We clean hospitals, hotels and offices under contract, and want empty rooms disinfected at night with no staff in them.
We need a self-driving UV-C disinfection robot, which our own depots will run and repair.

1. Light: at least 60 W of UV-C at 254 nm, all round, from standard lamps that a depot can buy anywhere and change with a hex key.
2. It runs 2.5 hours on a charge at a total draw of 290 W, and travels at 0.8 m/s.
3. Supply: 37 V, charged on our docks with 42 V and 3 A. Each dock has two sprung pins, 3 mm across, 56 mm apart and 140 mm above the floor. Allow 7 mm of docking error.
4. At most 450 mm wide, 600 mm long, 1,650 mm high and 65 kg. It turns round in a passage of 800 mm.
5. Floors: ramps of 1 in 12, and edges of 4 mm from rest, forwards and backwards.
6. If power fails, it stops from full speed within 0.3 m on the level, and holds on that ramp. With a flat battery, one person can push it away.
7. The lamps go out when a person comes within 4 m on any side. No single failure may keep them lit. A standing person can hit the emergency stop with a flat hand.
8. It finds its own way in rooms up to 15 m long, and sees shin-high obstacles ahead and to both sides.
9. Touch operation on board, and a port for our micro USB service cables (grip 10.6 x 8.5 mm) that needs nothing opened.
10. The battery can be changed with the lamps left in place.
11. Indoors, 5 to 35 °C, wiped daily with disinfectant.
12. 300 a year. Works cost about €5,500 each; tooling at most €40,000 in all.
13. The maker: an ordinary builder of small machines, with machining, sheet metal, welding, printing and assembly in house, and suppliers for castings, mouldings, forgings, pressings, extrusions, springs, rubber, electronics and coatings.

---

## What the floor and the ramp ask

I size for the 65 kg limit, or 638 N.

- Ramp of 1 in 12: 638 / 12 = 53 N along the slope.
- Speeding up at 0.5 m/s² adds 33 N, and rolling at 2% adds 13 N: 99 N in all.
- A 4 mm edge under a pair of 50 mm castors takes 0.65 times their load.
- Worst wheel load: the robot stands on its two drive wheels alone, 319 N each. I double that for a knock: 638 N.

## Choices that shape the robot

| Question | Chosen | Also weighed | What settles it |
|---|---|---|---|
| Lamps | six T8 tubes, 895 mm, 30 W | 1,200 mm tubes | the longer tubes make it 1,771 mm high |
| Holding them | one fluted column, 190 mm across | a pole inside a wire cage | each tube lies 2 mm inside the column's circle, so no cage shades it |
| Drive wheels | on sprung arms | bolted rigidly between castors | at a ramp's foot, rigid wheels would hang 7 mm clear |
| Motors | gearless hub motors | geared motors | with its brakes open, a gearless wheel turns freely by hand |
| Main scanner | in a slot in the base | on top of the tower | from 1.4 m up it would look over chairs |
| Top cover | vacuum-formed ABS | injection-moulded | a mould of 540 x 360 mm would take much of the tooling money |

At 12 W of UV-C a tube, five tubes just make 60 W. Six give 72 W and sit evenly round the column.

## Keeping the drive wheels pressed down

Four castors, 270 mm apart across and 361 mm along, keep the tower upright. Their contacts never come nearer than 113 mm to the centreline. With the centre of mass about 0.35 m up (an estimate), the robot tips sideways at 18°; the ramp is 4.8°.

Where the floor bends into the ramp, it departs from the castors' line by up to 158 x 203 / 361 x 0.083 = 7.4 mm at the drive wheels. The arms allow 13 mm up and 10 mm down, so a 4 mm edge on the crest still fits.

Each arm trails 115 mm behind its pivot. A soft spring (1.76 N/mm, 47.5 mm compressed) presses on the tail with 84 N, 200 mm from the pivot. That gives 84 x 200 / 115 = 146 N at the tyre, and 32 N of wheel and motor weight makes about 178 N.

Because the pivot lies ahead of the wheel and 77 mm up, driving forwards presses the tyre down harder. Driving backwards unloads it. At a friction of 0.6 the two tyres still press with 254 N and pull with 152 N. With the mass centred, the rear castors then carry (638 x 188 - 254 x 158) / 361 = 221 N, and a 4 mm edge takes 0.65 x 221 = 144 N. Rolling on the other wheels adds 8 N, which uses up the grip.

## Motor, axle and brake

Each motor gives 7 N m rated, or 100 N at a 70 mm radius. The pair's 200 N stands against the 99 N needed. An air gap of 98 x 22 mm gives this at 22 kPa: 22,000 x 2π x 0.049² x 0.022 = 7.3 N m.

The fixed axle is 17 mm C45 with an 8 mm bore for the leads. The knock load acts 43 mm from the arm's face: 27.4 N m on about 405 mm³, where the clamp's flat begins, is 68 MPa. The tyre's middle lies between the 6003 and 6001 bearings, so they share its load.

Servo torque vanishes with the power, so a spring-applied brake sits between each arm and motor. It holds 3.5 N m, or 50 N at the tyre. A key switch opens both brakes; with a flat battery, a lever on each does.

## Seeing out of the nose

The scanner covers 270°. It stands 60 mm behind the nose, so its rearmost rays leave the base's sides 240 mm behind the nose. The slot is exactly that deep, and 48 mm high. Two posts hold up its roof inside the scanner's blind quarter. A depth camera looks through a low window, and two sonars look astern.

## Putting the lamps out

Four heat sensors of 110° and 5 m look out of the cap. Their contacts lie in series with the lamp relay's coil, so a broken lead also darkens the lamps. Both relay poles lie in series with a transistor switch, and the controller tries relay and switch in turn before lighting. The stop button stands on a riser; even pressed, it is 0.6 mm higher than the camera head beside it.

## A base of stacked plates

Floor plate, main deck, electronics deck and tower deck are joined by folded rails and frames. Laser and press brake need no tooling of their own at 300 a year.

| Pieces | Material | Process, and what it asks |
|---|---|---|
| Floor plate 4 mm; main and tower decks, pivot forks 3 mm; axle clamps 8 mm | S235 | laser, bend; floor plate and tower deck are thick enough to tap |
| Rails, frames, electronics deck, rear posts and panel, stirrups 2 mm; shell, slot liner, battery tray, straps and retainer, brackets 1.5 mm | DC01 | laser, bend; inside radius equal to the sheet, except the shell's rolled corners |
| Top cover | ABS | vacuum forming; 1° draft, routed openings |
| Column | 6063 | extrusion; screw ports are part of the section |
| Cap | 5052, 2 mm | spinning; round, 30 mm edge radius |
| Lamp plates, shield | 5052 | laser |
| Reflectors | 1050, 0.5 mm | laser, five folds, polish |
| Swing arms | 6061 | milling |
| Drums, motor covers, head, stop riser, slot posts, spring guides | 6061 | turning; the covers' square hubs are milled |
| Axles | C45 | turning, milling, ground seats |
| Pivot pins; pivot sleeves, castor posts | 303; 11SMnPb30 | turning |
| Charging contacts, their block | brass, acetal | turning; laser |
| Springs | spring steel | coiling |
| Power and Hall boards | FR4 | etched, placed |
| Windows; battery pads, screen gasket | acrylic; foam | laser |

Bought: tubes and holders, stators, magnet rings, brakes, tyres, bearings, castors, battery, inverter, ballasts, computers and sensors.

## Power and cables

2.5 h at 290 W is 725 Wh. A 37 V, 20.8 Ah pack would hold 770 Wh, only 6% in reserve, which ageing would eat. So the pack has 26 Ah, or 962 Wh, and still gives 770 Wh at 80% of its capacity. Its 100 cells of 2.6 Ah, 18 x 65 mm, stand 20 mm apart in rows of seven and take 140 x 300 mm of the case's 160 x 376 mm. They weigh 4.7 kg, the whole pack about 6 kg. An inverter feeds three twin ballasts in the upper bay, where one fan blows in; a second, in the rear panel, draws the air out.

Motor and brake cables are clipped to the floor plate's edge behind the arms. The upper lamp leads and one signal cable climb inside the column, out of the light. They end in sockets, so tower and cap unplug.

## Building and servicing it

Castors, forks and rails go on the floor plate; then battery tray, sensors and main deck. Each drive goes in from below after its slack spring, followed by its pin and stirrup. Electronics deck, upper frames and the wired tower follow, then battery, rear panel, shell, top cover, tubes and cap.

For lamps, four screws and a plug free the cap, and each tube twists out. For the battery, the rear panel is laid aside on its service loops, the retainer is unscrewed, and the pack slides out astern.

## Check against the brief

| Need | Verdict |
|---|---|
| 60 W UV-C | 72 W at the lamps by rating; what leaves the flutes is to be tested |
| Lamp change | met: four M4 screws, 2.5 mm hex key |
| 2.5 h | to be tested: 962 / 290 = 3.3 h with a new pack, 770 / 290 = 2.65 h at 80% of its capacity. The 290 W isn't shown: lamps, computers and open brakes may take 37 x 8.6 = 318 W before the motors, or 2.4 h at 80%; the draw must be cut or the pack enlarged |
| 0.8 m/s | met: 109 rpm on 140 mm |
| Docks | met: 56 mm apart, 140 mm high, flat faces of 18 mm; a pin 7 mm off reaches 7 + 1.5 = 8.5 mm from the middle, within 9 mm |
| Size | met: 383 mm wide with castor pedals turned outwards, 543 long, 1,467 high |
| 65 kg | met: the pieces add up to about 56 kg, more than the 52 kg budgeted; to be weighed |
| Turning in 800 mm | met: the rear corners sweep 680 mm |
| Ramp | met: 200 N from the motors, and 152 N of grip astern at a friction of 0.6, against 99 N |
| 4 mm edges | to be tested: 152 N against 144 + 8 = 152 N astern at 65 kg, so nothing is left; at 56 kg it takes 121 N. Nearer 65 kg, stiffer arm springs are needed |
| Stop in 0.3 m | 0.8² x 65 / (2 x 100) = 0.21 m, plus the brakes' closing time; to be tested |
| Hold on ramp | met: 100 N against 53 N |
| Push away when flat | met: hand levers, then 13 N on the level or 66 N up the ramp |
| Lamps out at 4 m | missed: a person who keeps still may go unseen, so thermopile arrays, which also see heat at rest, must replace the heat sensors; which array reaches 4 m all round is to be found by trial, also at 35 °C, where a body is hardly warmer than the walls |
| No single failure | missed: a sensor contact stuck shut blinds one side; each side needs a second thermopile array, and these four must open the transistor switch by a path of their own |
| Emergency stop | 1,467 mm up, within reach; the 0.6 mm that it keeps over the head when pressed is to be tested |
| 15 m rooms, shin height | met: 20 m range, slot 190 to 238 mm up |
| Touch, service port | met: 7 inch screen; the opening of 15 x 9 mm leaves the plug only 0.25 mm above and below, to be tested |
| Battery change | met: the pack, 160 mm wide, leaves between rear posts 216 mm apart |
| Wiping | foam seals at column and screen; to be tested, with the acrylic windows, which alcohol can craze; if it does, glass must replace them |
| 5 to 35 °C | not shown: the bays' heat at 35 °C and the lamps' output at 5 °C, where mercury tubes dim, are to be measured |
| Cost, tooling | not costed; served by folded sheet, the formed cover and the spun cap. Suppliers' prices must be set against €5,500 and €40,000 before release |

Other weak spots: the upper buffers are rated for 88 N and may see about 230 N in a knock, so buffers rated for that must replace them. The shell comes off only upwards, over the whole tower.

The model that follows still has four heat sensors. No robot may go out until the new sensors are fitted and proved.

design.py (build123d, millimetres) builds the pieces and their assembly, and ends with product, the parts list, where each made piece names the folder of its shop programs. Its other words: bodies: what moves as one, the first standing still; joins: how the copies of a body hold; joints: a tree, each at 0 in the pose drawn; holds_by: the pair that keeps a setting, or hand, or load; stops: copies that meet at the end of a range; rolls: how it runs on the floor; springs: their two ends; cables: drawn only; order: each copy with the way it comes from, and how far; show: about six seconds of the product at work; along: threaded on before the wire is fixed; yearly: how many are made in a year; spec: the ratings, loads, sizes and flows of such a product; turn: leaves its place by turning; drives: what moves each axis. Part 1 of 4:

FILE: design.py
"""Self-driving UV-C disinfection robot. The nose points to -y; its left side is +x."""

import functools
import math

from build123d import *


# Skin of the base
WIDTH, LENGTH, HEIGHT = 360, 540, 1462
CORNER = 28
SKIRT_Z, SEAM_Z, TOP_Z = 95, 335, 457
SHELL_T = 1.5
SLOT_Z, SLOT_H, SLOT_Y = 190, 48, -30  # the lidar's slot: floor, height, back wall
WINDOW_W, WINDOW_H, WINDOW_Z = 74, 28, 123
WINDOW_T, WINDOW_BOND = 2, 0.2  # the pane, and the elastic bond round it
COVER_Z, COVER_T = SEAM_Z + 1, 2.65  # the mean wall that forming leaves of its sheet
COVER_HOLE = 5.5  # the plastic cover grows more than the steel under it
COVER_DRAFT = 1  # so that the cover leaves its forming tool
BEVEL_H, BEVEL_ANGLE, BEVEL_BLEND, TOP_CORNER = 20, 36, 8, 8
SERVICE_W, SERVICE_H = 15, 8  # with the seam below it, the notch passes the grip of a USB 2.0 micro-B plug, 10.6 x 8.5
GLASS_W, GLASS_L, SCREEN_Y = 176, 104, -160
SCREEN_W, SCREEN_L, SCREEN_H, SCREEN_PITCH = 164, 94, 12, 120  # the screen's body under its glass
SCREEN_PLAY, SCREEN_CORNER = 1, 11  # its opening
GASKET_T, GASKET_FITTED = 3, 2  # foam under the glass
LAND_T, LAND_W, LAND_L = 2, 10, 152  # a formed wall varies, so it is routed to size where the screen's bracket bears
SCREEN_Z = TOP_Z + GASKET_FITTED
REAR_GAP = 256  # between the shell's ends

# Tower
TOWER_Y = 20
STATIONS = [TOWER_Y + k * 165 for k in (-1, 0, 1)]  # the cover's screws, and the frames' below them
LAMPS, LAMP_R = 6, 80
COLUMN_D, FLUTE_R, FLUTE_AT, FLUTE_MOUTH = 190, 27.5, 84, 52
COLUMN_WALL, LIP_AT, PORT_R, PORT_CORE, PORT_THREAD, PORT_TAP = 2.2, 88.2, 87, 5, 6, 17  # wall, reflector lips and screw ports
DOWEL_D, DOWEL_L, DOWEL_IN, DOWEL_HOLE, DOWEL_CORE = 4, 20, 11, 4.2, 3.5  # two at each end locate and clock the plates
DOWEL_R, DOWEL_ANGLES = 51, (150, 210)
REFLECTOR_T, RIDGE_AT, REFLECTOR_FOLDS = 0.5, 61.5, (20, 70, 97)  # its folds and its edge lie on the flute, so many degrees from the back
TUBE_D, TUBE_L, TUBE_CAP = 26, 894.6, 18  # T8, 30 W
PIN_D, PIN_L, PIN_PITCH = 2.4, 7, 12.7  # G13 cap, IEC 60061
HOLDER_D, HOLDER_H, HOLDER_PITCH, HOLDER_EAR, HOLDER_GAP = 30, 18, 41, 3, TUBE_L + 1
PLATE_T, LEAD_HOLE = 6, 8  # plates at the column's ends
UPPER_PLATE_Z = TOP_Z + 2 * HOLDER_H + HOLDER_GAP
UPPER_PLATE_TOP, COLUMN_L = UPPER_PLATE_Z + PLATE_T, UPPER_PLATE_Z - TOP_Z
SEAL_T, SEAL_FITTED = 4, 3  # sponge between the lower plate's rim and the cover
COLUMN_HOLE = COLUMN_D + 2 * SEAL_FITTED
GLAND_D, GLAND_PITCH, GLAND_X, GLAND_H, GLAND_ROOM = 20, 1.5, 18, 27, 66  # one gland for the lamps' leads, one for the signal cable; all point down
SOCKET_X, SOCKET_W, SOCKET_L, SOCKET_H, SOCKET_PITCH = 52, 14, 30, 12, 40  # the signal cable ends in a socket at each end
LAMP_SOCKET_Y, LAMP_SOCKET_W, LAMP_SOCKET_L, LAMP_SOCKET_H, LAMP_SOCKET_PITCH = 106, 20, 70, 30, 80  # the lamps' leads and the earth end in one at the tower's foot
CAP_D, CAP_H, CAP_EDGE, CAP_T = 238, 97, 30, 2
CAP_POST_L, CAP_POST_R, CAP_POST_ANGLES = 20, 74, (0, 120, 180, 240)  # uneven, so that the cap fits one way only
PIR_THREAD, PIR_LENS, PIR_L, PIR_NUT, PIR_UP, PIR_ANGLES = 12, 15, 16, 15, 57, (270, 0, 90, 180)  # person sensors in the cap's wall, with flat white lenses
SHIELD_T, SHIELD_BORE, SHIELD_UP = 2, COLUMN_D + 4, 4
HEAD_D, HEAD_Z = 62, UPPER_PLATE_TOP + CAP_POST_L + CAP_T
HEAD_H, CAP_Z = HEIGHT - HEAD_Z, HEAD_Z - CAP_H
HEAD_BORE, HEAD_ROOF, HEAD_PCD, LENS_HOLE, PANE_D, PANE_T = 48, 4, 55, 20, 28, 2  # inside of the head
CAMERA_PITCH, CAMERA_LEG = 26, 8
STOP_R, STOP_ANGLE, STOP_HOLE, STOP_TRAVEL, STOP_DEPTH = 62, 60, 16.25, 4, 28  # stop button behind the head
RISER_D, RISER_H, RISER_BORE, RISER_ROOF, RISER_PCD = 40, 23, 28, 2, 34  # even when pressed, the button stands higher than the head
LAMP_ANGLES = [30 + k * 360 / LAMPS for k in range(LAMPS)]
LAND_ANGLES = [k * 360 / LAMPS for k in range(LAMPS)]

# Chassis
FLOOR_Z, FLOOR_T, DECK_T, FRAME_T, THIN_T = 97, 4, 3, 2, 1.5
PLATE_GAP = 1  # all round, inside the shell
FLANGE, FLANGE_HOLE = 24, 14
FLOOR_TOP, DECK_Z = FLOOR_Z + FLOOR_T, SLOT_Z - DECK_T
SHELF_TOP = SEAM_Z - SHELL_T  # the electronics deck
SHELF_Z = SHELF_TOP - FRAME_T
TOWER_DECK_TOP = TOP_Z - PLATE_T
TOWER_DECK_Z = TOWER_DECK_TOP - DECK_T
ROOF_Z = SLOT_Z + SLOT_H
RAIL_X, RAIL_L, RAIL_NOTCH = 176, 470, 230
STEP = 2 * FLANGE_HOLE - FRAME_T  # each tier of frames stands in by this
RAIL_LINE = RAIL_X - FLANGE_HOLE
SHELF_LINE, TOWER_LINE = RAIL_LINE - STEP, RAIL_LINE - 2 * STEP
RAIL_FOOT_Y, RAIL_TOP_Y = (-215, -135, 135, 215), (15, 115, 215)
FRAME_FRONT, FRAME_FOOT, FRAME_REAR = STATIONS[0] - 25, -4, 235
UPPER_L = 2 * (TOWER_Y - FRAME_FRONT)
WING_L, WING_SCREW = 24, 12  # the tower deck's sloping edges, under the cover's bevel
TAB_L, TAB_W, TAB_Y = 20, 24, 226  # the shell's four tabs pass the ends of the tower deck when it is lifted
REAR_POST_W, REAR_POST_X, REAR_POST_Y, REAR_LEVELS = 40, REAR_GAP / 2, LENGTH / 2 - SHELL_T, (125, 215, 305)
PANEL_W, PANEL_Y = REAR_GAP - 2, REAR_POST_Y + FRAME_T  # the rear panel comes off for the battery and the lower bay
WELL_X, WELL_Y = (104, 172), (-112, 43)  # the floor's openings for wheels and brakes,
ARM_SLOT_X, ARM_SLOT_Y = (80.5, 108), (-88, 88)  # for arms and springs,
CABLE_SLOT_X, CABLE_SLOT_Y = (104, 132), (120, 146)  # and for the cables of motors and brakes
NOTCH_Y = 236  # the main deck ends here in front of the rear panel
CLINCH_HOLE = {3: 4.2, 4: 5.4, 5: 6.4}
STANDOFF_HOLE, WIDE_STANDOFF_HOLE, STANDOFF_L, GROMMET_HOLE = 4.2, 5.4, 10, 20
EDGE = 0.5  # chamfer of turned ends
POST_TAP, CLAMP_TAP, GUIDE_TAP, BUFFER_TAP, DRUM_TAP, HEAD_TAP = (4, 9, 12), (5, 13, 16), (6, 11, 15), (4, 15, 18), (3, 7, 9), (3, 8, 10)  # thread, its depth, drilled depth
CLEAR = {2.5: 2.9, 3: 3.4, 4: 4.5, 5: 5.5, 6: 6.6, 8: 9, 10: 11}
SUNK_HEAD = 8.96  # ISO 10642 M4

# Wheels
WHEEL_D, TYRE_W, WHEEL_X, AXLE_Y = 140, 45, 122, -30
AXLE_Z = WHEEL_D / 2
CASTOR_X, CASTOR_Y = 135, (-166, 195)
CASTOR_D, CASTOR_W, CASTOR_H, CASTOR_TRAIL, CASTOR_HEAD, CASTOR_CUP = 50, 20, 70, 22, 46, 6
POST_D, POST_L, CASTOR_STEM = 35, FLOOR_Z - CASTOR_H, 10

# Hub motor, along its own z from the cover's outer face
DRUM_D, DRUM_BORE, DRUM_SEAT, DRUM_FLOOR, DRUM_RELIEF = 124, 110, 35, 44, 25
DRUM_POCKET, DRUM_BOSS, DRUM_PCD, DRUM_SCREWS = 104, 36, 117, 6
LID_T, LID_FACE, LID_HUB, LID_LIP, LID_EYE = 2, 4, 42, 1.5, 30
DRUM_END = LID_T + TYRE_W
INNER_BEARING, OUTER_BEARING = (17, 35, 10), (12, 28, 8)  # the 6003 locates the wheel; the 6001 floats on the axle
OUTER_BEARING_Z = DRUM_SEAT + 0.5
AXLE_D, AXLE_END, AXLE_FLAT, AXLE_BORE, COLLAR_D, COLLAR_END = 17, -40, 7, 8, 22, 23
COLLAR_START = LID_LIP + INNER_BEARING[2]
LEAD_Z, LEAD_D, LEAD_SLANT = 11.5, 7, 30  # the leads' hole leaves the bore here, and slants away from the cover
LINING_BORE, LINING_AT, LINING_L, WIRE_D = 6, 2.6, 12, 2  # a sleeve lines it, over both its edges
HUB_D, HUB_L, WEB_T = 30, 11, 4  # the stator's carrier
TIE_W, TIE_T, TIES = 2.5, 1, {"Lead tie": ((-19, 0), 90, 2 * WIRE_D), "Hall lead tie": ((-2, 21), 90, WIRE_D)}  # on its web: place, turn, bundle
KEY_W, KEY_L, KEY_DEPTH, KEY_Z = 5, 10, 3, COLLAR_END + HUB_L / 2  # DIN 6885 A
KEYWAY_W = KEY_W - 0.02  # P9
STATOR_D, STACK, AIR_GAP, SLOTS, POLES, END_TURNS = 98, 22, 0.5, 27, 30, 4
TOOTH_W, SLOT_FOOT, SLOT_TOP = 4.4, 33, 47.5  # 72 mm2 a slot
MAGNET_L = 27
ENCODER_BORE, ENCODER_D, ENCODER_T, ENCODER_STEP, ENCODER_POLES, POLE_L = 58, 70, 1.3, 0.8, 100, 2  # a step on the cover centres the ring
HALL_Z, HALL_T, HALL_IN, HALL_OUT, HALL_ARC = 8.2, 1, 22.5, 48.5, 150
HALL_POST_R, HALL_POST_ANGLE, HALL_PLUG = 27.5, 60, (28, 27)  # the plug: radius, angle

# Flat brake between arm and motor, along the motor's z. Springs shut it; its coil opens it, or its lever, pushed up or down
BRAKE_D, BRAKE_T, BRAKE_GAP, BRAKE_PITCH, BRAKE_TAP = 84, 17, 1.5, 64, 6.5
BRAKE_BACK = -BRAKE_GAP - BRAKE_T
SQUARE, SQUARE_CORNER, SQUARE_H, SQUARE_ROOM = 35, 4, 7.5, 49  # its disc slides on a square hub of the motor cover
DISC_D, DISC_T, DISC_Z = 66, 2.5, -6
LEVER_L, LEVER_W, LEVER_T, LEVER_Z, LEVER_RING, LEVER_GRIP, LEVER_SWING = 80, 10, 2, -11, (72, 80), 12, 20

# Swing arm. It trails from a pivot ahead of the wheel, so that driving presses the tyre down and braking can't lift the castors
ARM_L, PIVOT_RISE, TAIL_L, ARM_W, ARM_H, TAIL_CORNER = 115, 7, 113, 20, 25, 3
ARM_Z, BUMP, DROOP = BRAKE_BACK - ARM_W, 6.5, 5  # its inner face, along the motor's z; degrees up and down
CLAMP_PITCH, CLAMP_L, CLAMP_T = 28, 44, 8
PIVOT_D, BUSH_D, BUSH_L, BUSH_FLANGE, BUSH_LEAD = 12, 14, 12, 1, 0.4
SLEEVE_SEAT, SLEEVE_D, SLEEVE_L = 18, 22, 50
LEAD_CLIP_AT, SPRING_AT, DROOP_AT = 76, 85, 103  # behind the axle: the clip of the brake's lead, the spring with the upper buffer in it, and the lower buffer
BUFFER_D, BUFFER_D2, BUFFER_H, BUFFER_STUD, BUFFER_L, BUFFER_PLATE = 15, 12.6, 15, 4, 13, 1.5
SPRING_D, SPRING_WIRE, SPRING_COILS, SPRING_FREE = 20, 2.2, 24, 142  # 1.76 N/mm; 84 N as fitted puts 178 N on the tyre
GUIDE_D, GUIDE_SPIGOT, GUIDE_COLLAR, GUIDE_L = 12, 15, 3, 59.5
FORK_W, FORK_L, FORK_LUG = 59, 56, 12
ARM_MIDDLE, ARM_TOP, ARM_BOTTOM = ARM_Z + ARM_W / 2, PIVOT_RISE + ARM_H / 2, PIVOT_RISE - ARM_H / 2
ARM_X, PIVOT_Y, PIVOT_Z = WHEEL_X + ARM_MIDDLE, AXLE_Y - ARM_L, AXLE_Z + PIVOT_RISE
FORK_X = ARM_X + (ARM_W - SLEEVE_L) / 2
SPRING_Y, SPRING_Z = AXLE_Y + SPRING_AT, AXLE_Z + ARM_TOP
SPRING_L = DECK_Z - GUIDE_COLLAR - SPRING_Z
PIVOT_HEAD, PIVOT_GROOVE, PIVOT_L = 2, FORK_W + 0.8, FORK_W + 4.5
GROOVE_D, GROOVE_W = 9, 1.15  # for DIN 6799 9
CLIP_REACH, CLIP_X = 8, (112, 124)  # the cables of motor and brake are tied to their opening's front edge

# The dark stirrup behind each wheel guards the arm's tail and ends its droop
STIRRUP_AT, STIRRUP_W, STIRRUP_L, STIRRUP_Z = (117, 80), 78, 60, 28

# Lidar and the posts behind it
LIDAR_Y, LIDAR_NECK, LIDAR_HEAD = -210, 55, 44
LIDAR_Z, LIDAR_PITCH, DEPTH_PITCH = 150, 44, 45  # body and fixings under the deck
SLOT_POST_D, SLOT_POSTS = 16, [(x, -170) for x in (-24, 24)]

# Battery and electrics
BATTERY_W, BATTERY_L, BATTERY_H, BATTERY_Y, BATTERY_PLAY = 160, 376, 78, 40, 1
BATTERY_Z = FLOOR_TOP + THIN_T
BATTERY_PLUG = (54, BATTERY_L / 2 + 8, 65)  # the mouth of its XT60 socket
PAD_W, PAD_H, PAD_T, PAD_FITTED, STOP_WALL = 140, 18, 3, 2, 25  # foam at both ends of the battery, and the walls behind it
BAY_END = BATTERY_L / 2 + PAD_FITTED
STRAP_Y, STRAP_W, FOOT, FOOT_HOLE = (-100, 180), 24, 20, 12
BRACKET_W, BRACKET_L = 120, 66
EAR, EAR_T = 10, 2
CASES = {  # length over the ears, width, height, pitch of the holes across, places
    "Servo driver": (150, 97, 31, 70, [(-65, 115, SLOT_Z)]),
    "Converter": (90, 60, 30, 0, [(-85, 204, SLOT_Z)]),
    "Gyro": (56, 32, 12, 0, [(0, 15, SLOT_Z)]),
    "Inverter": (160, 70, 45, 50, [(-30, 65, SHELF_TOP)]),
    "Ballast": (220, 40, 28, 0, [(0, y, SHELF_TOP) for y in (134, 180, 226)]),
    "Router": (104, 64, 24, 0, [(-55, -60, SHELF_TOP)]),
}
TERMINALS_ASTERN = ("Ballast",)  # turned round, so that the tower deck doesn't cover them
BOARD_T = 1.6
ITX_SIDE, ITX_HOLES = 170, [(6.35, 10.16), (163.83, 33.02), (6.35, 165.1), (163.83, 165.1)]  # Mini-ITX holes C, F, H and J, from the corner by the slot
BOARDS = {  # length, width, holes, middle, underside of the sheet that carries it
    "Power board": (120, 160, [(x, y) for x in (-55, 55) for y in (-75, 0, 75)], (80, 147), DECK_Z),
    "Navigation computer": (ITX_SIDE, ITX_SIDE, [(x - ITX_SIDE / 2, ITX_SIDE / 2 - y) for x, y in ITX_HOLES], (0, -150), ROOF_Z),
    "Screen computer": (100, 72, [(x, y) for x in (-46, 46) for y in (-32, 32)], (0, -170), SHELF_Z),
}
PLUGS = {  # on the power board; no lead fits another's socket, but for the two fans' and the two brakes'
    "battery": (-36, 66), "drive": (-10, 66), "lamps": (44, 67), "computers": (51, 13), "charge": (-51, 15), "release": (-51, -13), "brake 1": (-51, -27), "brake 2": (-51, -39),
    "driver": (-30, -44), "stop": (-41, -73), "button": (-28, -73), "serial": (-17, -73), "sonars": (0, -73), "presence": (19, -73), "fan 1": (33, -73), "fan 2": (44, -73),
}
FAN_PINS = -1.27  # a fan's leads go to the first two pins of three
P_CLIP_D, P_CLIP_W, P_CLIP_T, P_CLIP_GAP, P_CLIP_HOLE, P_CLIP_REACH = 4, 10, 1.2, 0.2, 4.4, 10  # reach: from the cable to the screw
P_CLIP_AXIS, P_CLIP_LEGS, STUD_FLANGE = P_CLIP_T + P_CLIP_D / 2, 2 * P_CLIP_T + P_CLIP_GAP, 1
SENSOR_LINE, SENSOR_CLIP_Y = 100, (-170, -105, -40)  # the cables of lidar and depth camera are clipped under the main deck, inboard of the tyres
DECK_GROMMETS, SHELF_GROMMETS = [(-112, 36), (112, 36)], [(85, 65), (45, 0), (60, -112)]
BAY_FAN, FAN_HOLE = (65, -53), 76  # it blows up into the bay of inverter and ballasts
SERVICE_Y, SERVICE_PITCH = -257, 26
SERVICE_AXIS = (SEAM_Z + COVER_Z + SERVICE_H) / 2 - SHELF_TOP  # the socket's mouth lies in the middle of its opening
FAN_Z, FAN_SIDE, FAN_T, FAN_PITCH, SPEAKER_AT, SPEAKER_PITCH = 275, 80, 25, 71.5, (-76, 285), 42
CONTACT_Z, CONTACT_PITCH, CONTACT_D, CONTACT_H, CONTACT_STEM = 140, 56, 20, 4, 18
CONTACT_THREAD, CONTACT_PLAIN = 5, 3
BLOCK_W, BLOCK_H, BLOCK_T, BLOCK_PITCH = 116, 40, 6, 100
NUT_H, TERMINAL_T, TERMINAL_L, BARREL_D, TOOTHED_T = 4.7, 0.75, 11, 3.3, 0.5  # M5 nut, ring terminal, toothed washer
DECK_EARTH, TOWER_EARTH, CAP_EARTH = (-40, 12), (-40, 0), (20, -55)
PANEL_PARTS = {  # thread, head, depth behind the panel's face, nut across flats, places (x, z)
    "Power button": (19, 22, 30, 22, [(60, 305)]),
    "Charging socket": (12, 15, 20, 15, [(92, 305)]),
    "Main switch": (22, 26, 36, 26, [(62, 255)]),
    "Fuse holder": (14, 18, 38, 18, [(94, 255)]),
    "Charge fuse holder": (12, 15, 30, 15, [(94, 281)]),
    "Release switch": (19, 22, 32, 22, [(-60, 240)]),
    "Sonar": (18, 22, 20, 22, [(-85, CONTACT_Z), (85, CONTACT_Z)]),
}

SIDES = (1, -1)  # left, right
UP, DOWN, AHEAD, ASTERN = (0, 0, 1), (0, 0, -1), (0, -1, 0), (0, 1, 0)
ON = (Align.CENTER, Align.CENTER, Align.MIN)
UNDER = (Align.CENTER, Align.CENTER, Align.MAX)


def tan(degrees):
    return math.tan(math.radians(degrees))


def polar(r, degrees):
    return r * math.cos(math.radians(degrees)), r * math.sin(math.radians(degrees))


def grid(dx, dy, x=0, y=0):
    """The corners of a rectangle about (x, y); two points if a side is 0."""
    return sorted({(x + i * dx / 2, y + j * dy / 2) for i in SIDES for j in SIDES})


def paired(x, ys):
    return [(s * x, y) for s in SIDES for y in ys]


def case_holes(name, z=None):
    length, _, _, across, places = CASES[name]
    return [p for x, y, base in places if z in (None, base) for p in grid(length - EAR, across, x, y)]


def board_holes(name):
    _, _, holes, (x, y), _ = BOARDS[name]
    return [(x + u, y + v) for u, v in holes]


# Hole patterns, each shared by the pieces that it joins
CASTORS = paired(CASTOR_X, CASTOR_Y)
FORK_HOLES = grid(30, 40)
FORK_SCREWS = [(s * FORK_X + x, PIVOT_Y + y) for s in SIDES for x, y in FORK_HOLES]
STIRRUP_HOLES = grid(STIRRUP_W + 2 * FOOT_HOLE, STIRRUP_L - 24)
STIRRUP_SCREWS = [(s * STIRRUP_AT[0] + x, STIRRUP_AT[1] + y) for s in SIDES for x, y in STIRRUP_HOLES]
STRAP_SPAN = BATTERY_W + 2 * BATTERY_PLAY + 2 * THIN_T
STRAP_SCREWS = paired(STRAP_SPAN / 2 + FOOT_HOLE, STRAP_Y)
RETAINER_HOLES = grid(80, 0, 0, THIN_T + FOOT_HOLE)
RETAINER_SCREWS = [(x, BATTERY_Y + BAY_END + y) for x, y in RETAINER_HOLES]
BRACKET_HOLES = paired(BRACKET_W / 2 - 8, [-BRACKET_L / 2 - FOOT_HOLE]) + paired(BRACKET_W / 2 - 16, [BRACKET_L / 2 + FOOT_HOLE])  # beside the depth camera, and between the forks
BRACKET_SCREWS = [(x, LIDAR_Y + y) for x, y in BRACKET_HOLES]
LINER_SCREWS = [(x, SLOT_Y + FLANGE_HOLE) for x in (-135, -45, 45, 135)]
DECK_NUTS = LINER_SCREWS + [p for name in CASES for p in case_holes(name, SLOT_Z)]
REAR_POST_SCREWS = paired(REAR_POST_X, [REAR_POST_Y - FLANGE_HOLE])
REAR_POST_HOLES = paired(REAR_POST_W / 4, REAR_LEVELS)
PANEL_SCREWS = paired(REAR_POST_X - REAR_POST_W / 4, REAR_LEVELS)
SHELL_REAR_SCREWS = paired(REAR_POST_X + REAR_POST_W / 4, REAR_LEVELS)
SHELL_TOP_SCREWS = paired(WIDTH / 2 - 12, (-TAB_Y, TAB_Y))
SHELF_NUTS = SHELL_TOP_SCREWS + [DECK_EARTH] + [p for name in CASES for p in case_holes(name, SHELF_TOP)]
BAY_FAN_SCREWS = grid(FAN_PITCH, FAN_PITCH, *BAY_FAN)
SERVICE_SCREWS = grid(SERVICE_PITCH, 0, 0, SERVICE_Y)
PORTS = [polar(PORT_R, a) for a in LAND_ANGLES]
LAMP_AXES = [polar(LAMP_R, a) for a in LAMP_ANGLES]
HOLDER_SCREWS = [(x + u, y + v) for (x, y), a in zip(LAMP_AXES, LAMP_ANGLES) for s in SIDES for u, v in [polar(s * HOLDER_PITCH / 2, a + 90)]]
DOWELS = [polar(DOWEL_R, a) for a in DOWEL_ANGLES]
LAMP_GLAND, SIGNAL_GLAND = grid(2 * GLAND_X, 0)
SOCKET_HOLES = grid(0, SOCKET_PITCH, SOCKET_X)
LAMP_SOCKET_HOLES = grid(LAMP_SOCKET_PITCH, 0, 0, LAMP_SOCKET_Y)
CAP_POSTS = [polar(CAP_POST_R, a) for a in CAP_POST_ANGLES]
HEAD_SCREWS = [polar(HEAD_PCD / 2, a) for a in (0, 120, 240)]
DRUM_HOLES = [polar(DRUM_PCD / 2, k * 360 / DRUM_SCREWS) for k in range(DRUM_SCREWS)]
BRAKE_HOLES = grid(BRAKE_PITCH, 0)
HALL_POSTS = [polar(HALL_POST_R, s * HALL_POST_ANGLE) for s in SIDES]
STOP_AT = polar(STOP_R, STOP_ANGLE)
RISER_HOLES = [polar(RISER_PCD / 2, a) for a in (0, 120, 240)]
RISER_SCREWS = [(STOP_AT[0] + x, STOP_AT[1] + y) for x, y in RISER_HOLES]
CAP_HOLES = [(16, [(0, 0)]), (RISER_BORE, [STOP_AT]), (CLEAR[4], CAP_POSTS), (CLEAR[3], HEAD_SCREWS + RISER_SCREWS), (CLEAR[2.5], grid(CAMERA_PITCH, CAMERA_PITCH))]

# The cover's bevel: where it meets the top outside, and where its inside meets the tower deck
SHOULDER_Z = TOP_Z - BEVEL_H
TOP_INSET = (SHOULDER_Z - COVER_Z) * tan(COVER_DRAFT) + BEVEL_H / tan(BEVEL_ANGLE)
WING_X = WIDTH / 2 - TOP_INSET - COVER_T * tan(BEVEL_ANGLE / 2) + (TOP_Z - COVER_T - TOWER_DECK_TOP) / tan(BEVEL_ANGLE)


def bevel_seats(lift):
    """The six screws on the bevel, lift above the tower deck's wings."""
    (along, down), (up, out) = polar(WING_SCREW, -BEVEL_ANGLE), polar(1, BEVEL_ANGLE)
    return [Plane((s * (WING_X + along + lift * out), y, TOWER_DECK_TOP + down + lift * up), ASTERN, (s * out, 0, up)).location for s in SIDES for y in STATIONS]


def strip(corners, t, radius=None):
    """Section of a bent sheet: one face runs through the corners, the metal lies to its left."""
    radius = radius or t
    points = [Vector(*c) for c in corners]
    ways = [(b - a).normalized() for a, b in zip(points, points[1:])]
    lefts = [Vector(-w.Y, w.X) for w in ways]
    others = [p + (a + b) * (t / (1 + a.dot(b))) for p, a, b in zip(points, lefts[:1] + lefts, lefts + lefts[-1:])]
    with BuildSketch() as section:
        with BuildLine():
            Polyline(*others, *points[::-1], close=True)
        make_face()
        for p, q, a, b in zip(points[1:], others[1:], ways, ways[1:]):
            outside, inside = (p, q) if a.cross(b).Z > 0 else (q, p)
            fillet(section.vertices().sort_by_distance(outside)[0], radius + t)
            fillet(section.vertices().sort_by_distance(inside)[0], radius)
    return section.sketch


def hat(span, height, t=THIN_T):
    """Section of a strap with two feet on y = 0: span and height are outside sizes."""
    x, top = span / 2 - t, height - t
    return strip([(-span / 2 - FOOT, 0), (-x, 0), (-x, top), (x, top), (x, 0), (span / 2 + FOOT, 0)], t)


def zed(height):
    """Section of a frame: the foot's holes lie on x = 0, the top flange's on x = -STEP."""
    return strip([(FLANGE - FLANGE_HOLE, FRAME_T), (FRAME_T - FLANGE_HOLE, FRAME_T), (FRAME_T - FLANGE_HOLE, height), (FRAME_T - FLANGE_HOLE - FLANGE, height)], FRAME_T)


def channel(height):
    """Section of a channel with its back on x = 0 and its flanges toward -x."""
    return strip([(-FLANGE, 0), (0, 0), (0, height), (-FLANGE, height)], FRAME_T)


def circles(*patterns):
    """A sketch of holes: each pattern is a diameter and its places."""
    with BuildSketch() as sketch:
        for d, places in patterns:
            with Locations(*places):
                Circle(d / 2)
    return sketch.sketch


def plate_outline():
    inset = SHELL_T + PLATE_GAP
    with BuildSketch() as sketch:
        RectangleRounded(WIDTH - 2 * inset, LENGTH - 2 * inset, CORNER - inset)
    return sketch.sketch


def turned(profile):
    """The half section through (radius, z) points, to revolve about z."""
    with BuildSketch(Plane.XZ) as section:
        with BuildLine():
            Polyline(*profile, close=True)
        make_face()
    return section.sketch


def drilled(d, depth):
    """A blind hole that goes down from z = 0, with its drill's point."""
    with BuildPart() as hole:
        revolve(turned([(0, 0), (d / 2, 0), (d / 2, -depth), (0, -depth - d / 2 / tan(59))]), Axis.Z)
    return hole.part


def tapped(d, depth, core_depth):
    """A blind tapped hole that goes down from z = 0, with its drill's point."""
    core = (d - {3: 0.5, 4: 0.7, 5: 0.8, 6: 1, 8: 1.25}[d]) / 2
    with BuildPart() as hole:
        revolve(turned([(0, 0), (d / 2, 0), (d / 2, -depth), (core, -depth), (core, -core_depth), (0, -core_depth - core / tan(59))]), Axis.Z)
    return hole.part


# ---------------------------------------------------------------- skin

def make_shell():
    x, y, height = WIDTH / 2, LENGTH / 2, SEAM_Z - SKIRT_Z
    with BuildPart() as shell:
        extrude(strip([(-REAR_GAP / 2, y), (-x, y), (-x, -y), (x, -y), (x, y), (REAR_GAP / 2, y)], SHELL_T, CORNER - SHELL_T), height, UP)
        with Locations(*[(0, s * TAB_Y, height) for s in SIDES]):  # reliefs beside the tabs
            Box(WIDTH, TAB_W + 2 * SHELL_T, 3 * SHELL_T, align=UNDER, mode=Mode.SUBTRACT)
        tab = Plane.XZ * strip([(x, height - 3 * SHELL_T), (x, height), (x - TAB_L, height)], SHELL_T)
        for turn in (0, 180):
            for s in SIDES:
                extrude(Rot(0, 0, turn) * Pos(0, s * TAB_Y, 0) * tab, TAB_W / 2, both=True)
        with Locations((0, SLOT_Y, SLOT_Z - SKIRT_Z)):
            Box(WIDTH + 2, y, SLOT_H, align=(Align.CENTER, Align.MAX, Align.MIN), mode=Mode.SUBTRACT)
        with BuildSketch(Plane.XZ.offset(y)):
            with Locations((0, WINDOW_Z - SKIRT_Z)):
                RectangleRounded(WINDOW_W, WINDOW_H, 2)
        extrude(amount=-SHELL_T, mode=Mode.SUBTRACT)
        extrude(Plane.XY.offset(height) * circles((CLEAR[4], SHELL_TOP_SCREWS)), -SHELL_T, mode=Mode.SUBTRACT)
        extrude(Plane.XZ.offset(-y) * circles((CLEAR[4], [(u, z - SKIRT_Z) for u, z in SHELL_REAR_SCREWS])), SHELL_T, mode=Mode.SUBTRACT)
    return shell.part


def make_camera_window():
    with BuildPart() as window:
        with BuildSketch():
            RectangleRounded(WINDOW_W - 2 * WINDOW_BOND, WINDOW_H - 2 * WINDOW_BOND, 2 - WINDOW_BOND)
        extrude(amount=WINDOW_T)
    return window.part


@functools.cache
def cover_body(wall, below=0):
    """The cover's outside, or with a wall the room inside it; it runs on below the rim."""
    shoulder = SHOULDER_Z - COVER_Z - wall * tan((90 - BEVEL_ANGLE) / 2)
    levels = [(z, wall + z * tan(COVER_DRAFT), CORNER - wall - z * tan(COVER_DRAFT)) for z in (-below, shoulder)]
    levels.append((TOP_Z - COVER_Z - wall, TOP_INSET + wall * tan(BEVEL_ANGLE / 2), TOP_CORNER - wall * tan(BEVEL_ANGLE / 2)))
    with BuildPart() as body:
        for z, inset, corner in levels:
            with BuildSketch(Plane.XY.offset(z)):
                RectangleRounded(WIDTH - 2 * inset, LENGTH - 2 * inset, corner)
        loft(ruled=True)
        fillet([e for e in body.edges() if e.bounding_box().size.Z < 0.01 and e.center().Z > 1], BEVEL_BLEND - wall)
    return body.part


def make_top_cover():
    with BuildPart() as cover:
        add(cover_body(0))
        add(cover_body(COVER_T, 1), mode=Mode.SUBTRACT)
        with BuildSketch(Plane.XY.offset(TOP_Z - COVER_Z)):
            with Locations((0, TOWER_Y)):
                Circle(COLUMN_HOLE / 2)
            with Locations((0, SCREEN_Y)):
                RectangleRounded(SCREEN_W + 2 * SCREEN_PLAY, SCREEN_L + 2 * SCREEN_PLAY, SCREEN_CORNER)
        extrude(amount=-COVER_T, mode=Mode.SUBTRACT)
        with BuildSketch(Plane.XY.offset(TOP_Z - COVER_Z - LAND_T)):  # lands for the screen's bracket
            with Locations(*grid(0, GLASS_L, 0, SCREEN_Y)):
                SlotOverall(LAND_L, LAND_W)
        extrude(amount=-COVER_T, mode=Mode.SUBTRACT)
        with Locations((0, -LENGTH / 2, 0)):  # notch for the service socket
            Box(SERVICE_W, 4 * COVER_T, 2 * SERVICE_H, mode=Mode.SUBTRACT)
        with Locations(*[Pos(0, 0, -COVER_Z) * seat for seat in bevel_seats(COVER_T / 2)]):
            Cylinder(COVER_HOLE / 2, 2 * COVER_T, mode=Mode.SUBTRACT)
    return cover.part


def make_screen_gasket():
    with BuildPart() as gasket:
        with BuildSketch():
            RectangleRounded(GLASS_W, GLASS_L, 3)
            RectangleRounded(SCREEN_W + 2 * SCREEN_PLAY, SCREEN_L + 2 * SCREEN_PLAY, SCREEN_CORNER, mode=Mode.SUBTRACT)
        extrude(amount=GASKET_T)
    return gasket.part


def make_slot_liner():
    """Back wall and roof of the lidar's slot; the roof carries the navigation computer."""
    with BuildPart() as liner:
        extrude(Plane.YZ * strip([(-LENGTH / 2, SLOT_H), (SLOT_Y, SLOT_H), (SLOT_Y, 0), (SLOT_Y + FLANGE - 2, 0)], THIN_T), WIDTH / 2, both=True)
        extrude(plate_outline(), 2 * SLOT_H, UP, mode=Mode.INTERSECT)
        holes = circles((CLEAR[4], LINER_SCREWS + SLOT_POSTS), (WIDE_STANDOFF_HOLE, board_holes("Navigation computer")))
        extrude(holes, 2 * SLOT_H, UP, mode=Mode.SUBTRACT)
    return liner.part


def make_slot_post():
    with BuildPart() as post:
        Cylinder(SLOT_POST_D / 2, SLOT_H, align=ON)
        chamfer(post.edges().filter_by(GeomType.CIRCLE), EDGE)
        with Locations(Pos(0, 0, SLOT_H), Rot(180, 0, 0)):
            add(tapped(*POST_TAP), mode=Mode.SUBTRACT)
    return post.part


# ---------------------------------------------------------------- chassis

def make_floor_plate():
    with BuildPart() as plate:
        with BuildSketch():
            add(plate_outline())
            for xs, ys in ((WELL_X, WELL_Y), (ARM_SLOT_X, ARM_SLOT_Y), (CABLE_SLOT_X, CABLE_SLOT_Y)):
                with Locations(*paired(sum(xs) / 2, [sum(ys) / 2])):
                    RectangleRounded(xs[1] - xs[0], ys[1] - ys[0], 3, mode=Mode.SUBTRACT)
            with Locations((0, BATTERY_Y)), GridLocations(0, 110, 1, 3):  # the battery's tray closes these
                RectangleRounded(BATTERY_W - 40, 92, 15, mode=Mode.SUBTRACT)
            add(circles((CLEAR[10], CASTORS), (CLEAR[5], paired(RAIL_LINE, RAIL_FOOT_Y)), (CLEAR[4], REAR_POST_SCREWS),
                        (4, FORK_SCREWS + STIRRUP_SCREWS + STRAP_SCREWS + RETAINER_SCREWS + BRACKET_SCREWS)), mode=Mode.SUBTRACT)
        extrude(amount=FLOOR_T)
    return plate.part


def make_side_rail():
    """The same both ways round, so that it serves on either side."""
    height = DECK_Z - FLOOR_TOP
    with BuildPart() as rail:
        extrude(Plane.XZ * channel(height), RAIL_L / 2, both=True)
        with BuildSketch(Plane.YZ):  # the wheel passes the lower flange
            RectangleRounded(RAIL_NOTCH, 20, 3)
        extrude(amount=-FLANGE, mode=Mode.SUBTRACT)
        extrude(circles((CLINCH_HOLE[5], [(-FLANGE_HOLE, y) for y in RAIL_FOOT_Y])), FRAME_T, UP, mode=Mode.SUBTRACT)
        top = circles((CLINCH_HOLE[5], [(-FLANGE_HOLE, s * y) for s in SIDES for y in RAIL_TOP_Y]))
        extrude(Pos(0, 0, height) * top, FRAME_T, DOWN, mode=Mode.SUBTRACT)
    return rail.part


def make_main_deck():
    with BuildPart() as deck:
        with BuildSketch():
            add(plate_outline())
            with Locations((0, LENGTH / 2)):
                RectangleRounded(2 * REAR_POST_X + REAR_POST_W + 4, LENGTH - 2 * NOTCH_Y, 5, mode=Mode.SUBTRACT)
            with Locations(*paired(106, [8])), GridLocations(12, 0, 4, 1):  # fresh air from the wheels' openings
                SlotOverall(26, 7, rotation=90, mode=Mode.SUBTRACT)
            add(circles((LIDAR_NECK + 2, [(0, LIDAR_Y)]), (GROMMET_HOLE, DECK_GROMMETS), (CLEAR[6], paired(ARM_X, [SPRING_Y])),
                        (CLEAR[5], paired(RAIL_LINE, RAIL_TOP_Y)), (CLEAR[4], SLOT_POSTS), (STANDOFF_HOLE, board_holes("Power board")),
                        (CLINCH_HOLE[4], DECK_NUTS)), mode=Mode.SUBTRACT)
        extrude(amount=DECK_T)
    return deck.part


def make_left_frame():
    """It stands behind the lidar's slot and reaches forward over its roof."""
    height = SHELF_Z - SLOT_Z
    with BuildPart() as frame:
        extrude(Plane.XZ.offset(-FRAME_FRONT) * zed(height), FRAME_REAR - FRAME_FRONT, ASTERN)
        with BuildSketch(Plane.YZ):
            with Locations((FRAME_FOOT, SLOT_H + 6)):
                RectangleRounded(LENGTH, height, 5, align=(Align.MAX, Align.MAX))
            with Locations(*[((a + b) / 2, height / 2) for a, b in zip(RAIL_TOP_Y, RAIL_TOP_Y[1:])]):
                RectangleRounded(60, 70, 12)
        extrude(amount=FLANGE, both=True, mode=Mode.SUBTRACT)
        holes = circles((CLEAR[5], [(0, y) for y in RAIL_TOP_Y]), (CLINCH_HOLE[5], [(-STEP, y) for y in STATIONS]))
        extrude(holes, height, UP, mode=Mode.SUBTRACT)
    return frame.part


def make_right_frame():
    left = make_left_frame()
    with BuildPart() as frame:
        mirror(left, Plane.YZ)
    return frame.part


def make_electronics_deck():
    with BuildPart() as deck:
        with BuildSketch():
            add(plate_outline())
            with GridLocations(16, 0, 9, 1), Locations((0, -225)):  # the bay's air goes down onto the computer,
                SlotOverall(24, 7, rotation=90, mode=Mode.SUBTRACT)
            with GridLocations(12, 0, 11, 1), Locations((32, 254)):  # and past inverter and ballasts to the fan in the rear panel
                SlotOverall(18, 8, rotation=90, mode=Mode.SUBTRACT)
            add(circles((FAN_HOLE, [BAY_FAN]), (GROMMET_HOLE, SHELF_GROMMETS), (CLEAR[5], paired(SHELF_LINE, STATIONS)), (CLEAR[4], REAR_POST_SCREWS + BAY_FAN_SCREWS),
                        (STANDOFF_HOLE, board_holes("Screen computer")), (CLINCH_HOLE[3], SERVICE_SCREWS), (CLINCH_HOLE[4], SHELF_NUTS)), mode=Mode.SUBTRACT)
        extrude(amount=FRAME_T)
    return deck.part


def make_upper_frame():
    height, stations = TOWER_DECK_Z - SHELF_TOP, [y - TOWER_Y for y in STATIONS]
    with BuildPart() as frame:
        extrude(Plane.XZ * zed(height), UPPER_L / 2, both=True)
        with BuildSketch(Plane.YZ):
            with Locations(*[(y / 2, height / 2) for y in stations if y]):
                RectangleRounded(110, 55, 12)
        extrude(amount=-FLANGE, mode=Mode.SUBTRACT)
        extrude(circles((CLEAR[5], [(0, y) for y in stations]), (CLINCH_HOLE[5], [(-STEP, y) for y in stations])), height, UP, mode=Mode.SUBTRACT)
    return frame.part


def make_tower_deck():
    """Its origin lies on the tower's axis, in its top face."""
    out, down = polar(WING_L, -BEVEL_ANGLE)
    with BuildPart() as deck:
        extrude(Plane.XZ * strip([(WING_X + out, down), (WING_X, 0), (-WING_X, 0), (-WING_X - out, down)], DECK_T), UPPER_L / 2, both=True)
        with BuildSketch():
            with Locations((0, SCREEN_Y - TOWER_Y)):  # room for the screen
                RectangleRounded(2 * TOWER_LINE - 20, GLASS_L + 10, 10)
            with Locations((0, TOWER_Y - SCREEN_Y)):  # room to reach the lamps' plug and the ballasts' terminals
                RectangleRounded(2 * TOWER_LINE - 36, GLASS_L + 10, 5)
            add(circles((GLAND_ROOM, [(0, 0)]), (TUBE_D, LAMP_AXES), (CLEAR[6], PORTS), (CLEAR[4], [TOWER_EARTH]), (DOWEL_HOLE, DOWELS), (CLEAR[3], SOCKET_HOLES),
                        (3, LAMP_SOCKET_HOLES), (CLEAR[5], paired(TOWER_LINE, [y - TOWER_Y for y in STATIONS]))))
        extrude(amount=-DECK_T, mode=Mode.SUBTRACT)
        with Locations(*[Pos(0, -TOWER_Y, -TOWER_DECK_TOP) * seat for seat in bevel_seats(-DECK_T / 2)]):
            Cylinder(CLINCH_HOLE[4] / 2, 2 * DECK_T, mode=Mode.SUBTRACT)
    return deck.part


def make_rear_post():
    """It takes one end of the shell and one edge of the rear panel."""
    height = SHELF_Z - FLOOR_TOP
    with BuildPart() as post:
        extrude(Plane.YZ * channel(height), REAR_POST_W / 2, both=True)
        extrude(Plane.XZ * circles((CLINCH_HOLE[4], [(x, z - FLOOR_TOP) for x, z in REAR_POST_HOLES])), FRAME_T, AHEAD, mode=Mode.SUBTRACT)
        extrude(circles((CLINCH_HOLE[4], [(0, -FLANGE_HOLE)])), height, UP, mode=Mode.SUBTRACT)
    return post.part


def make_rear_panel():
    """Its origin lies in its outer face, at the floor's level."""
    with BuildPart() as panel:
        with BuildSketch():
            with Locations((0, (SKIRT_Z + SEAM_Z) / 2)):
                RectangleRounded(PANEL_W, SEAM_Z - SKIRT_Z, 2)
            with Locations((0, CONTACT_Z)):
                SlotCenterToCenter(CONTACT_PITCH, CONTACT_D + 8, mode=Mode.SUBTRACT)
            for k in range(-4, 5):  # finger guard for the fan
                with Locations((0, FAN_Z + 8 * k)):
                    SlotOverall(round(2 * math.sqrt(38**2 - (8 * k) ** 2)), 5, mode=Mode.SUBTRACT)
            with Locations(SPEAKER_AT), GridLocations(0, 7, 1, 5):
                SlotOverall(30, 3.5, mode=Mode.SUBTRACT)
            add(circles(*[(d + 0.2, places) for d, *_, places in PANEL_PARTS.values()], (CLEAR[4], PANEL_SCREWS + grid(FAN_PITCH, FAN_PITCH, 0, FAN_Z)),
                        (CLEAR[3], grid(SPEAKER_PITCH, SPEAKER_PITCH, *SPEAKER_AT) + grid(BLOCK_PITCH, 0, 0, CONTACT_Z))), mode=Mode.SUBTRACT)
        extrude(amount=FRAME_T)
    return panel.part


def make_battery_tray():
    """The battery slides in on it from the rear, under the straps, up to its front wall."""
    with BuildPart() as tray:
        extrude(Plane.YZ * strip([(-BAY_END - THIN_T, STOP_WALL), (-BAY_END - THIN_T, 0), (BATTERY_L / 2, 0)], THIN_T), BATTERY_W / 2, both=True)
        with BuildSketch():  # ears under the straps' feet
            with Locations(*[(0, at - BATTERY_Y) for at in STRAP_Y]):
                RectangleRounded(STRAP_SPAN + 2 * FOOT, STRAP_W, 3)
        extrude(amount=THIN_T)
        tips = [(x, y) for x, y in FORK_SCREWS + STIRRUP_SCREWS if abs(x) < BATTERY_W / 2 and y > BATTERY_Y - BAY_END]  # of screws that come up through the floor
        extrude(Pos(0, -BATTERY_Y, 0) * circles((CLEAR[4], STRAP_SCREWS), (CLEAR[6], tips)), THIN_T, UP, mode=Mode.SUBTRACT)
    return tray.part


def make_battery_retainer():
    with BuildPart() as retainer:
        extrude(Plane.YZ * strip([(0, STOP_WALL), (0, 0), (THIN_T + FOOT, 0)], THIN_T), BATTERY_W / 2, both=True)
        extrude(circles((CLEAR[4], RETAINER_HOLES)), THIN_T, UP, mode=Mode.SUBTRACT)
    return retainer.part


def make_battery_pad():
    with BuildPart() as pad:
        with BuildSketch():
            RectangleRounded(PAD_W, PAD_H, 3)
        extrude(amount=PAD_T)
    return pad.part


def make_battery_strap():
    with BuildPart() as strap:
        extrude(Plane.XZ * hat(STRAP_SPAN, BATTERY_H + BATTERY_PLAY + THIN_T), STRAP_W / 2, both=True)
        extrude(circles((CLEAR[4], grid(STRAP_SPAN + 2 * FOOT_HOLE, 0))), THIN_T, UP, mode=Mode.SUBTRACT)
    return strap.part


def make_sensor_bracket():
    """The lidar stands on it, and the depth camera hangs on its front leg."""
    height, camera = LIDAR_Z - FLOOR_TOP, grid(DEPTH_PITCH, 0, 0, WINDOW_Z - FLOOR_TOP)
    with BuildPart() as bracket:
        extrude(Plane.YZ * hat(BRACKET_L, height), BRACKET_W / 2, both=True)
        extrude(circles((CLEAR[4], BRACKET_HOLES), (CLEAR[3], grid(LIDAR_PITCH, LIDAR_PITCH))), height, UP, mode=Mode.SUBTRACT)
        extrude(Plane.XZ * circles((CLEAR[3], camera)), BRACKET_L, AHEAD, mode=Mode.SUBTRACT)
        extrude(Plane.XZ * circles((12, camera)), BRACKET_L, ASTERN, mode=Mode.SUBTRACT)  # for the driver
    return bracket.part


def make_screen_bracket():
    """Its legs bear under the cover and draw the screen's glass down on the gasket."""
    x, height = GLASS_L / 2, SCREEN_H - GASKET_FITTED - LAND_T + THIN_T
    with BuildPart() as bracket:
        extrude(Plane.YZ * strip([(x, 0), (x, height), (-x, height), (-x, 0)], THIN_T), SCREEN_PITCH / 2 + 10, both=True)
        extrude(circles((CLEAR[3], grid(SCREEN_PITCH, 0)), (40, [(0, 0)])), height, UP, mode=Mode.SUBTRACT)
    return bracket.part


def make_contact_block():
    with BuildPart() as block:
        with BuildSketch():
            RectangleRounded(BLOCK_W, BLOCK_H, 4)
            add(circles((CLEAR[5], grid(CONTACT_PITCH, 0)), (3, grid(BLOCK_PITCH, 0))), mode=Mode.SUBTRACT)
        extrude(amount=BLOCK_T)
    return block.part


CONTACT_PROFILE = [(CONTACT_THREAD / 2 - EDGE, -CONTACT_STEM), (CONTACT_THREAD / 2, EDGE - CONTACT_STEM), (CONTACT_THREAD / 2, 0),
                   (CONTACT_D / 2, 0), (CONTACT_D / 2, CONTACT_H - 1), (CONTACT_D / 2 - 1, CONTACT_H)]


def make_charging_contact():
    with BuildPart() as contact:
        revolve(turned([(0, -CONTACT_STEM), *CONTACT_PROFILE, (0, CONTACT_H)]), Axis.Z)
    return contact.part


def make_castor_post():
    with BuildPart() as post:
        Cylinder(POST_D / 2, POST_L, align=ON)
        chamfer(post.edges().filter_by(GeomType.CIRCLE), EDGE)
        Hole(CASTOR_STEM / 2)  # M10 for the castor's stem and the screw above
    return post.part


# ---------------------------------------------------------------- suspension

def make_pivot_fork():
    """Its origin lies on the pivot's axis."""
    x, top, apex = FORK_W / 2, FLOOR_Z - PIVOT_Z, -FORK_LUG * math.sqrt(2)
    with BuildPart() as fork:
        extrude(Plane.XZ * strip([(x, apex), (x, top), (-x, top), (-x, apex)], DECK_T), FORK_L / 2, both=True)
        with BuildSketch(Plane.YZ) as cheek:  # it tapers to a round lug, which the front castor swings past
            Polygon((0, apex), (FORK_L, FORK_L + apex), (-FORK_L, FORK_L + apex), align=None)
            fillet(cheek.vertices().sort_by(Axis.Y)[0], FORK_LUG)
        extrude(amount=FORK_W, both=True, mode=Mode.INTERSECT)
        Cylinder(PIVOT_D / 2, FORK_W, rotation=(0, 90, 0), mode=Mode.SUBTRACT)
        chamfer([e for e in fork.edges().filter_by(GeomType.CIRCLE) if e.is_closed and abs(e.arc_center.X) > x - 0.1], BUSH_LEAD)
        with Locations(*[Location((u, v, top - DECK_T), (180, 0, 0)) for u, v in FORK_HOLES]):
            CounterSinkHole(CLEAR[4] / 2, SUNK_HEAD / 2, DECK_T, 90)
    return fork.part


def make_stirrup():
    height = FLOOR_Z - STIRRUP_Z
    with BuildPart() as stirrup:
        extrude(Plane.XZ * hat(STIRRUP_W, height, FRAME_T), STIRRUP_L / 2, both=True)
        extrude(circles((CLEAR[4], STIRRUP_HOLES)), FRAME_T, UP, mode=Mode.SUBTRACT)
    return stirrup.part


CLAMP_SEATS = [(s * CLAMP_PITCH / 2, ARM_BOTTOM) for s in SIDES]
BUFFER_SEATS = [(SPRING_AT, ARM_TOP), (DROOP_AT, ARM_BOTTOM)]
ARM_TAPS = [(CLAMP_SEATS, CLAMP_TAP), (BUFFER_SEATS, BUFFER_TAP), ([(LEAD_CLIP_AT, ARM_BOTTOM)], POST_TAP)]


def arm_seat(x, y):
    """On the arm's upper or lower face, looking away from it."""
    return Plane((x, y, 0), (1, 0, 0), (0, math.copysign(1, y), 0)).location

def make_swing_arm():
    """Its origin lies on the axle's axis; x runs astern and y up. It serves on either side."""
    with BuildPart() as arm:
        with BuildSketch() as outline:
            with Locations((-ARM_L, PIVOT_RISE)):
                Rectangle(ARM_L + TAIL_L, ARM_H, align=(Align.MIN, Align.CENTER))
                fillet(outline.vertices().group_by(Axis.X)[-1], TAIL_CORNER)
                Circle(ARM_H / 2)
                Circle(SLEEVE_SEAT / 2, mode=Mode.SUBTRACT)  # H7
            with Locations((0, -AXLE_D)):  # slot for the axle
                SlotCenterToCenter(2 * AXLE_D, AXLE_D, rotation=90, mode=Mode.SUBTRACT)
        extrude(amount=ARM_W / 2, both=True)
        chamfer([e for e in arm.edges().filter_by(GeomType.CIRCLE) if e.is_closed], BUSH_LEAD)
        extrude(circles((CLEAR[4], BRAKE_HOLES)), ARM_W, both=True, mode=Mode.SUBTRACT)
        for places, tap in ARM_TAPS:
            with Locations(*[arm_seat(*place) for place in places]):
                add(tapped(*tap), mode=Mode.SUBTRACT)
    return arm.part


SLEEVE_R = SLEEVE_SEAT / 2 + 0.025  # pressed into the arm, up to its shoulder
SLEEVE_PROFILE = [(SLEEVE_R - 0.4, 0), (SLEEVE_R, -1.5), (SLEEVE_R, -ARM_W), (SLEEVE_D / 2, -ARM_W), (SLEEVE_D / 2, EDGE - SLEEVE_L), (SLEEVE_D / 2 - EDGE, -SLEEVE_L)]
SLEEVE_BORE = [(BUSH_D / 2 + BUSH_LEAD, 0), (BUSH_D / 2, -BUSH_LEAD), (BUSH_D / 2, BUSH_LEAD - SLEEVE_L), (BUSH_D / 2 + BUSH_LEAD, -SLEEVE_L)]  # H7, for the bushes


def make_pivot_sleeve():
    with BuildPart() as sleeve:
        revolve(turned(SLEEVE_PROFILE + SLEEVE_BORE[::-1]), Axis.Z)
    return sleeve.part


def make_axle_clamp():
    with BuildPart() as clamp:
        with BuildSketch():
            RectangleRounded(ARM_W, CLAMP_L, 2)
            add(circles((CLEAR[5], grid(0, CLAMP_PITCH))), mode=Mode.SUBTRACT)
        extrude(amount=CLAMP_T)
    return clamp.part


PIN_R = PIVOT_D / 2 - 0.025  # runs in the bushes
PIVOT_PROFILE = [(PIN_R - 0.7, -PIVOT_L), (PIN_R, 0.7 - PIVOT_L), (PIN_R, 0), (8, 0), (8, PIVOT_HEAD - 0.5), (7.5, PIVOT_HEAD)]


def make_pivot_pin():
    with BuildPart() as pin:
        revolve(turned([(0, -PIVOT_L), *PIVOT_PROFILE, (0, PIVOT_HEAD)]), Axis.Z)
        with BuildSketch(Plane.XY.offset(-PIVOT_GROOVE)):
            Circle(PIVOT_D)
            Circle(GROOVE_D / 2, mode=Mode.SUBTRACT)
        extrude(amount=-GROOVE_W, mode=Mode.SUBTRACT)
    return pin.part


SPIGOT_Z = GUIDE_L - GUIDE_COLLAR - GUIDE_SPIGOT  # the spigot centres the spring, the stem keeps it straight, and its end meets the buffer
GUIDE_PROFILE = [(GUIDE_D / 2 - 1, 0), (GUIDE_D / 2, 1), (GUIDE_D / 2, SPIGOT_Z - 5), (BUFFER_D / 2, SPIGOT_Z), (BUFFER_D / 2, GUIDE_L - GUIDE_COLLAR),
                 (SPRING_D / 2, GUIDE_L - GUIDE_COLLAR), (SPRING_D / 2, GUIDE_L)]


def make_spring_guide():
    with BuildPart() as guide:
        revolve(turned([(0, 0), *GUIDE_PROFILE, (0, GUIDE_L)]), Axis.Z)
        with Locations((0, 0, GUIDE_L)):
            add(tapped(*GUIDE_TAP), mode=Mode.SUBTRACT)
    return guide.part


def make_spring():
    with BuildPart() as spring:
        Cylinder(SPRING_D / 2, SPRING_L, align=ON)
        Hole(SPRING_D / 2 - SPRING_WIRE)
    return spring.part


# ---------------------------------------------------------------- hub motor

AXLE_TIP = OUTER_BEARING_Z + OUTER_BEARING[2]
AXLE_R, FLAT_END = AXLE_D / 2, ARM_Z + ARM_W
RING_R, STATOR_R, TIP_R = AXLE_R + 0.005, AXLE_R + 0.015, OUTER_BEARING[0] / 2 - 0.005  # k5 for the 6003, r6 for the stator, g6 for the 6001
AXLE_PROFILE = [(AXLE_R - 0.6, AXLE_END), (AXLE_R - 0.03, AXLE_END + 0.57), (AXLE_R - 0.03, 0), (RING_R, 0.5), (RING_R, COLLAR_START), (COLLAR_D / 2, COLLAR_START),
                (COLLAR_D / 2, COLLAR_END), (STATOR_R, COLLAR_END), (STATOR_R, DRUM_SEAT - 0.5), (STATOR_R - 0.5, DRUM_SEAT), (TIP_R, DRUM_SEAT), (TIP_R, AXLE_TIP - 0.5), (TIP_R - 0.5, AXLE_TIP)]
AXLE_BORE_END = LEAD_Z + LEAD_D / 2
LEAD_WAY = Location((0, 0, LEAD_Z), (0, LEAD_SLANT - 90, 0))  # its z runs out along the leads' hole


def make_axle():
    with BuildPart() as axle:
        bore = [(0, AXLE_BORE_END + AXLE_BORE / 2 / tan(59)), (AXLE_BORE / 2, AXLE_BORE_END), (AXLE_BORE / 2, AXLE_END)]
        revolve(turned([*bore, *AXLE_PROFILE, (0, AXLE_TIP)]), Axis.Z)
        with Locations((AXLE_FLAT, 0, FLAT_END)):  # flat for the clamp
            Box(AXLE_D, AXLE_D, 2 * ARM_W, align=(Align.MIN, Align.CENTER, Align.MAX), mode=Mode.SUBTRACT)
        with Locations(LEAD_WAY):
            Cylinder(LEAD_D / 2, COLLAR_D, align=ON, mode=Mode.SUBTRACT)
        with BuildSketch(Plane.YZ.offset(AXLE_R - KEY_DEPTH)):
            with Locations((0, KEY_Z)):
                SlotOverall(KEY_L, KEYWAY_W, rotation=90)
        extrude(amount=KEY_W, mode=Mode.SUBTRACT)
    return axle.part


DRUM_R, SEAT_R = DRUM_D / 2, OUTER_BEARING[1] / 2 - 0.008  # M7 for the 6001
DRUM_INSIDE = [(DRUM_BORE / 2 + 0.5, LID_T), (DRUM_BORE / 2, LID_T + 0.5), (DRUM_BORE / 2, DRUM_SEAT), (SEAT_R + 0.5, DRUM_SEAT), (SEAT_R, DRUM_SEAT + 0.5), (SEAT_R, AXLE_TIP),
               (DRUM_RELIEF / 2, AXLE_TIP)]
RELIEF_END = AXLE_TIP + 1
DRUM_OUTSIDE = [(DRUM_R - 1, DRUM_END), (DRUM_R, DRUM_END - 1), (DRUM_R, LID_T)]


def make_drum():
    with BuildPart() as drum:
        revolve(turned([*DRUM_INSIDE, (DRUM_RELIEF / 2, RELIEF_END), (0, RELIEF_END), (0, DRUM_END), *DRUM_OUTSIDE]), Axis.Z)
        with BuildSketch(Plane.XY.offset(DRUM_SEAT)):  # room for the end turns
            Circle(DRUM_POCKET / 2)
            Circle(DRUM_BOSS / 2, mode=Mode.SUBTRACT)
        extrude(amount=DRUM_FLOOR - DRUM_SEAT, mode=Mode.SUBTRACT)
        with Locations(*[Location((x, y, LID_T), (180, 0, 0)) for x, y in DRUM_HOLES]):
            add(tapped(*DRUM_TAP), mode=Mode.SUBTRACT)
    return drum.part


SPIGOT_R, LID_SEAT_R = DRUM_BORE / 2 - 0.03, INNER_BEARING[1] / 2 - 0.008  # M7 for the 6003
LID_OUTSIDE = [(LID_HUB / 2 - 0.5, COLLAR_START), (LID_HUB / 2, COLLAR_START - 0.5), (LID_HUB / 2, LID_FACE + ENCODER_STEP), (ENCODER_BORE / 2 - 0.03, LID_FACE + ENCODER_STEP),
               (ENCODER_BORE / 2 - 0.03, LID_FACE), (SPIGOT_R - 0.3, LID_FACE), (SPIGOT_R, LID_FACE - 0.3), (SPIGOT_R, LID_T), (DRUM_R, LID_T), (DRUM_R, 0)]
LID_INSIDE = [(LID_SEAT_R + 0.5, COLLAR_START), (LID_SEAT_R, COLLAR_START - 0.5), (LID_SEAT_R, LID_LIP), (LID_EYE / 2, LID_LIP), (LID_EYE / 2, 0)]
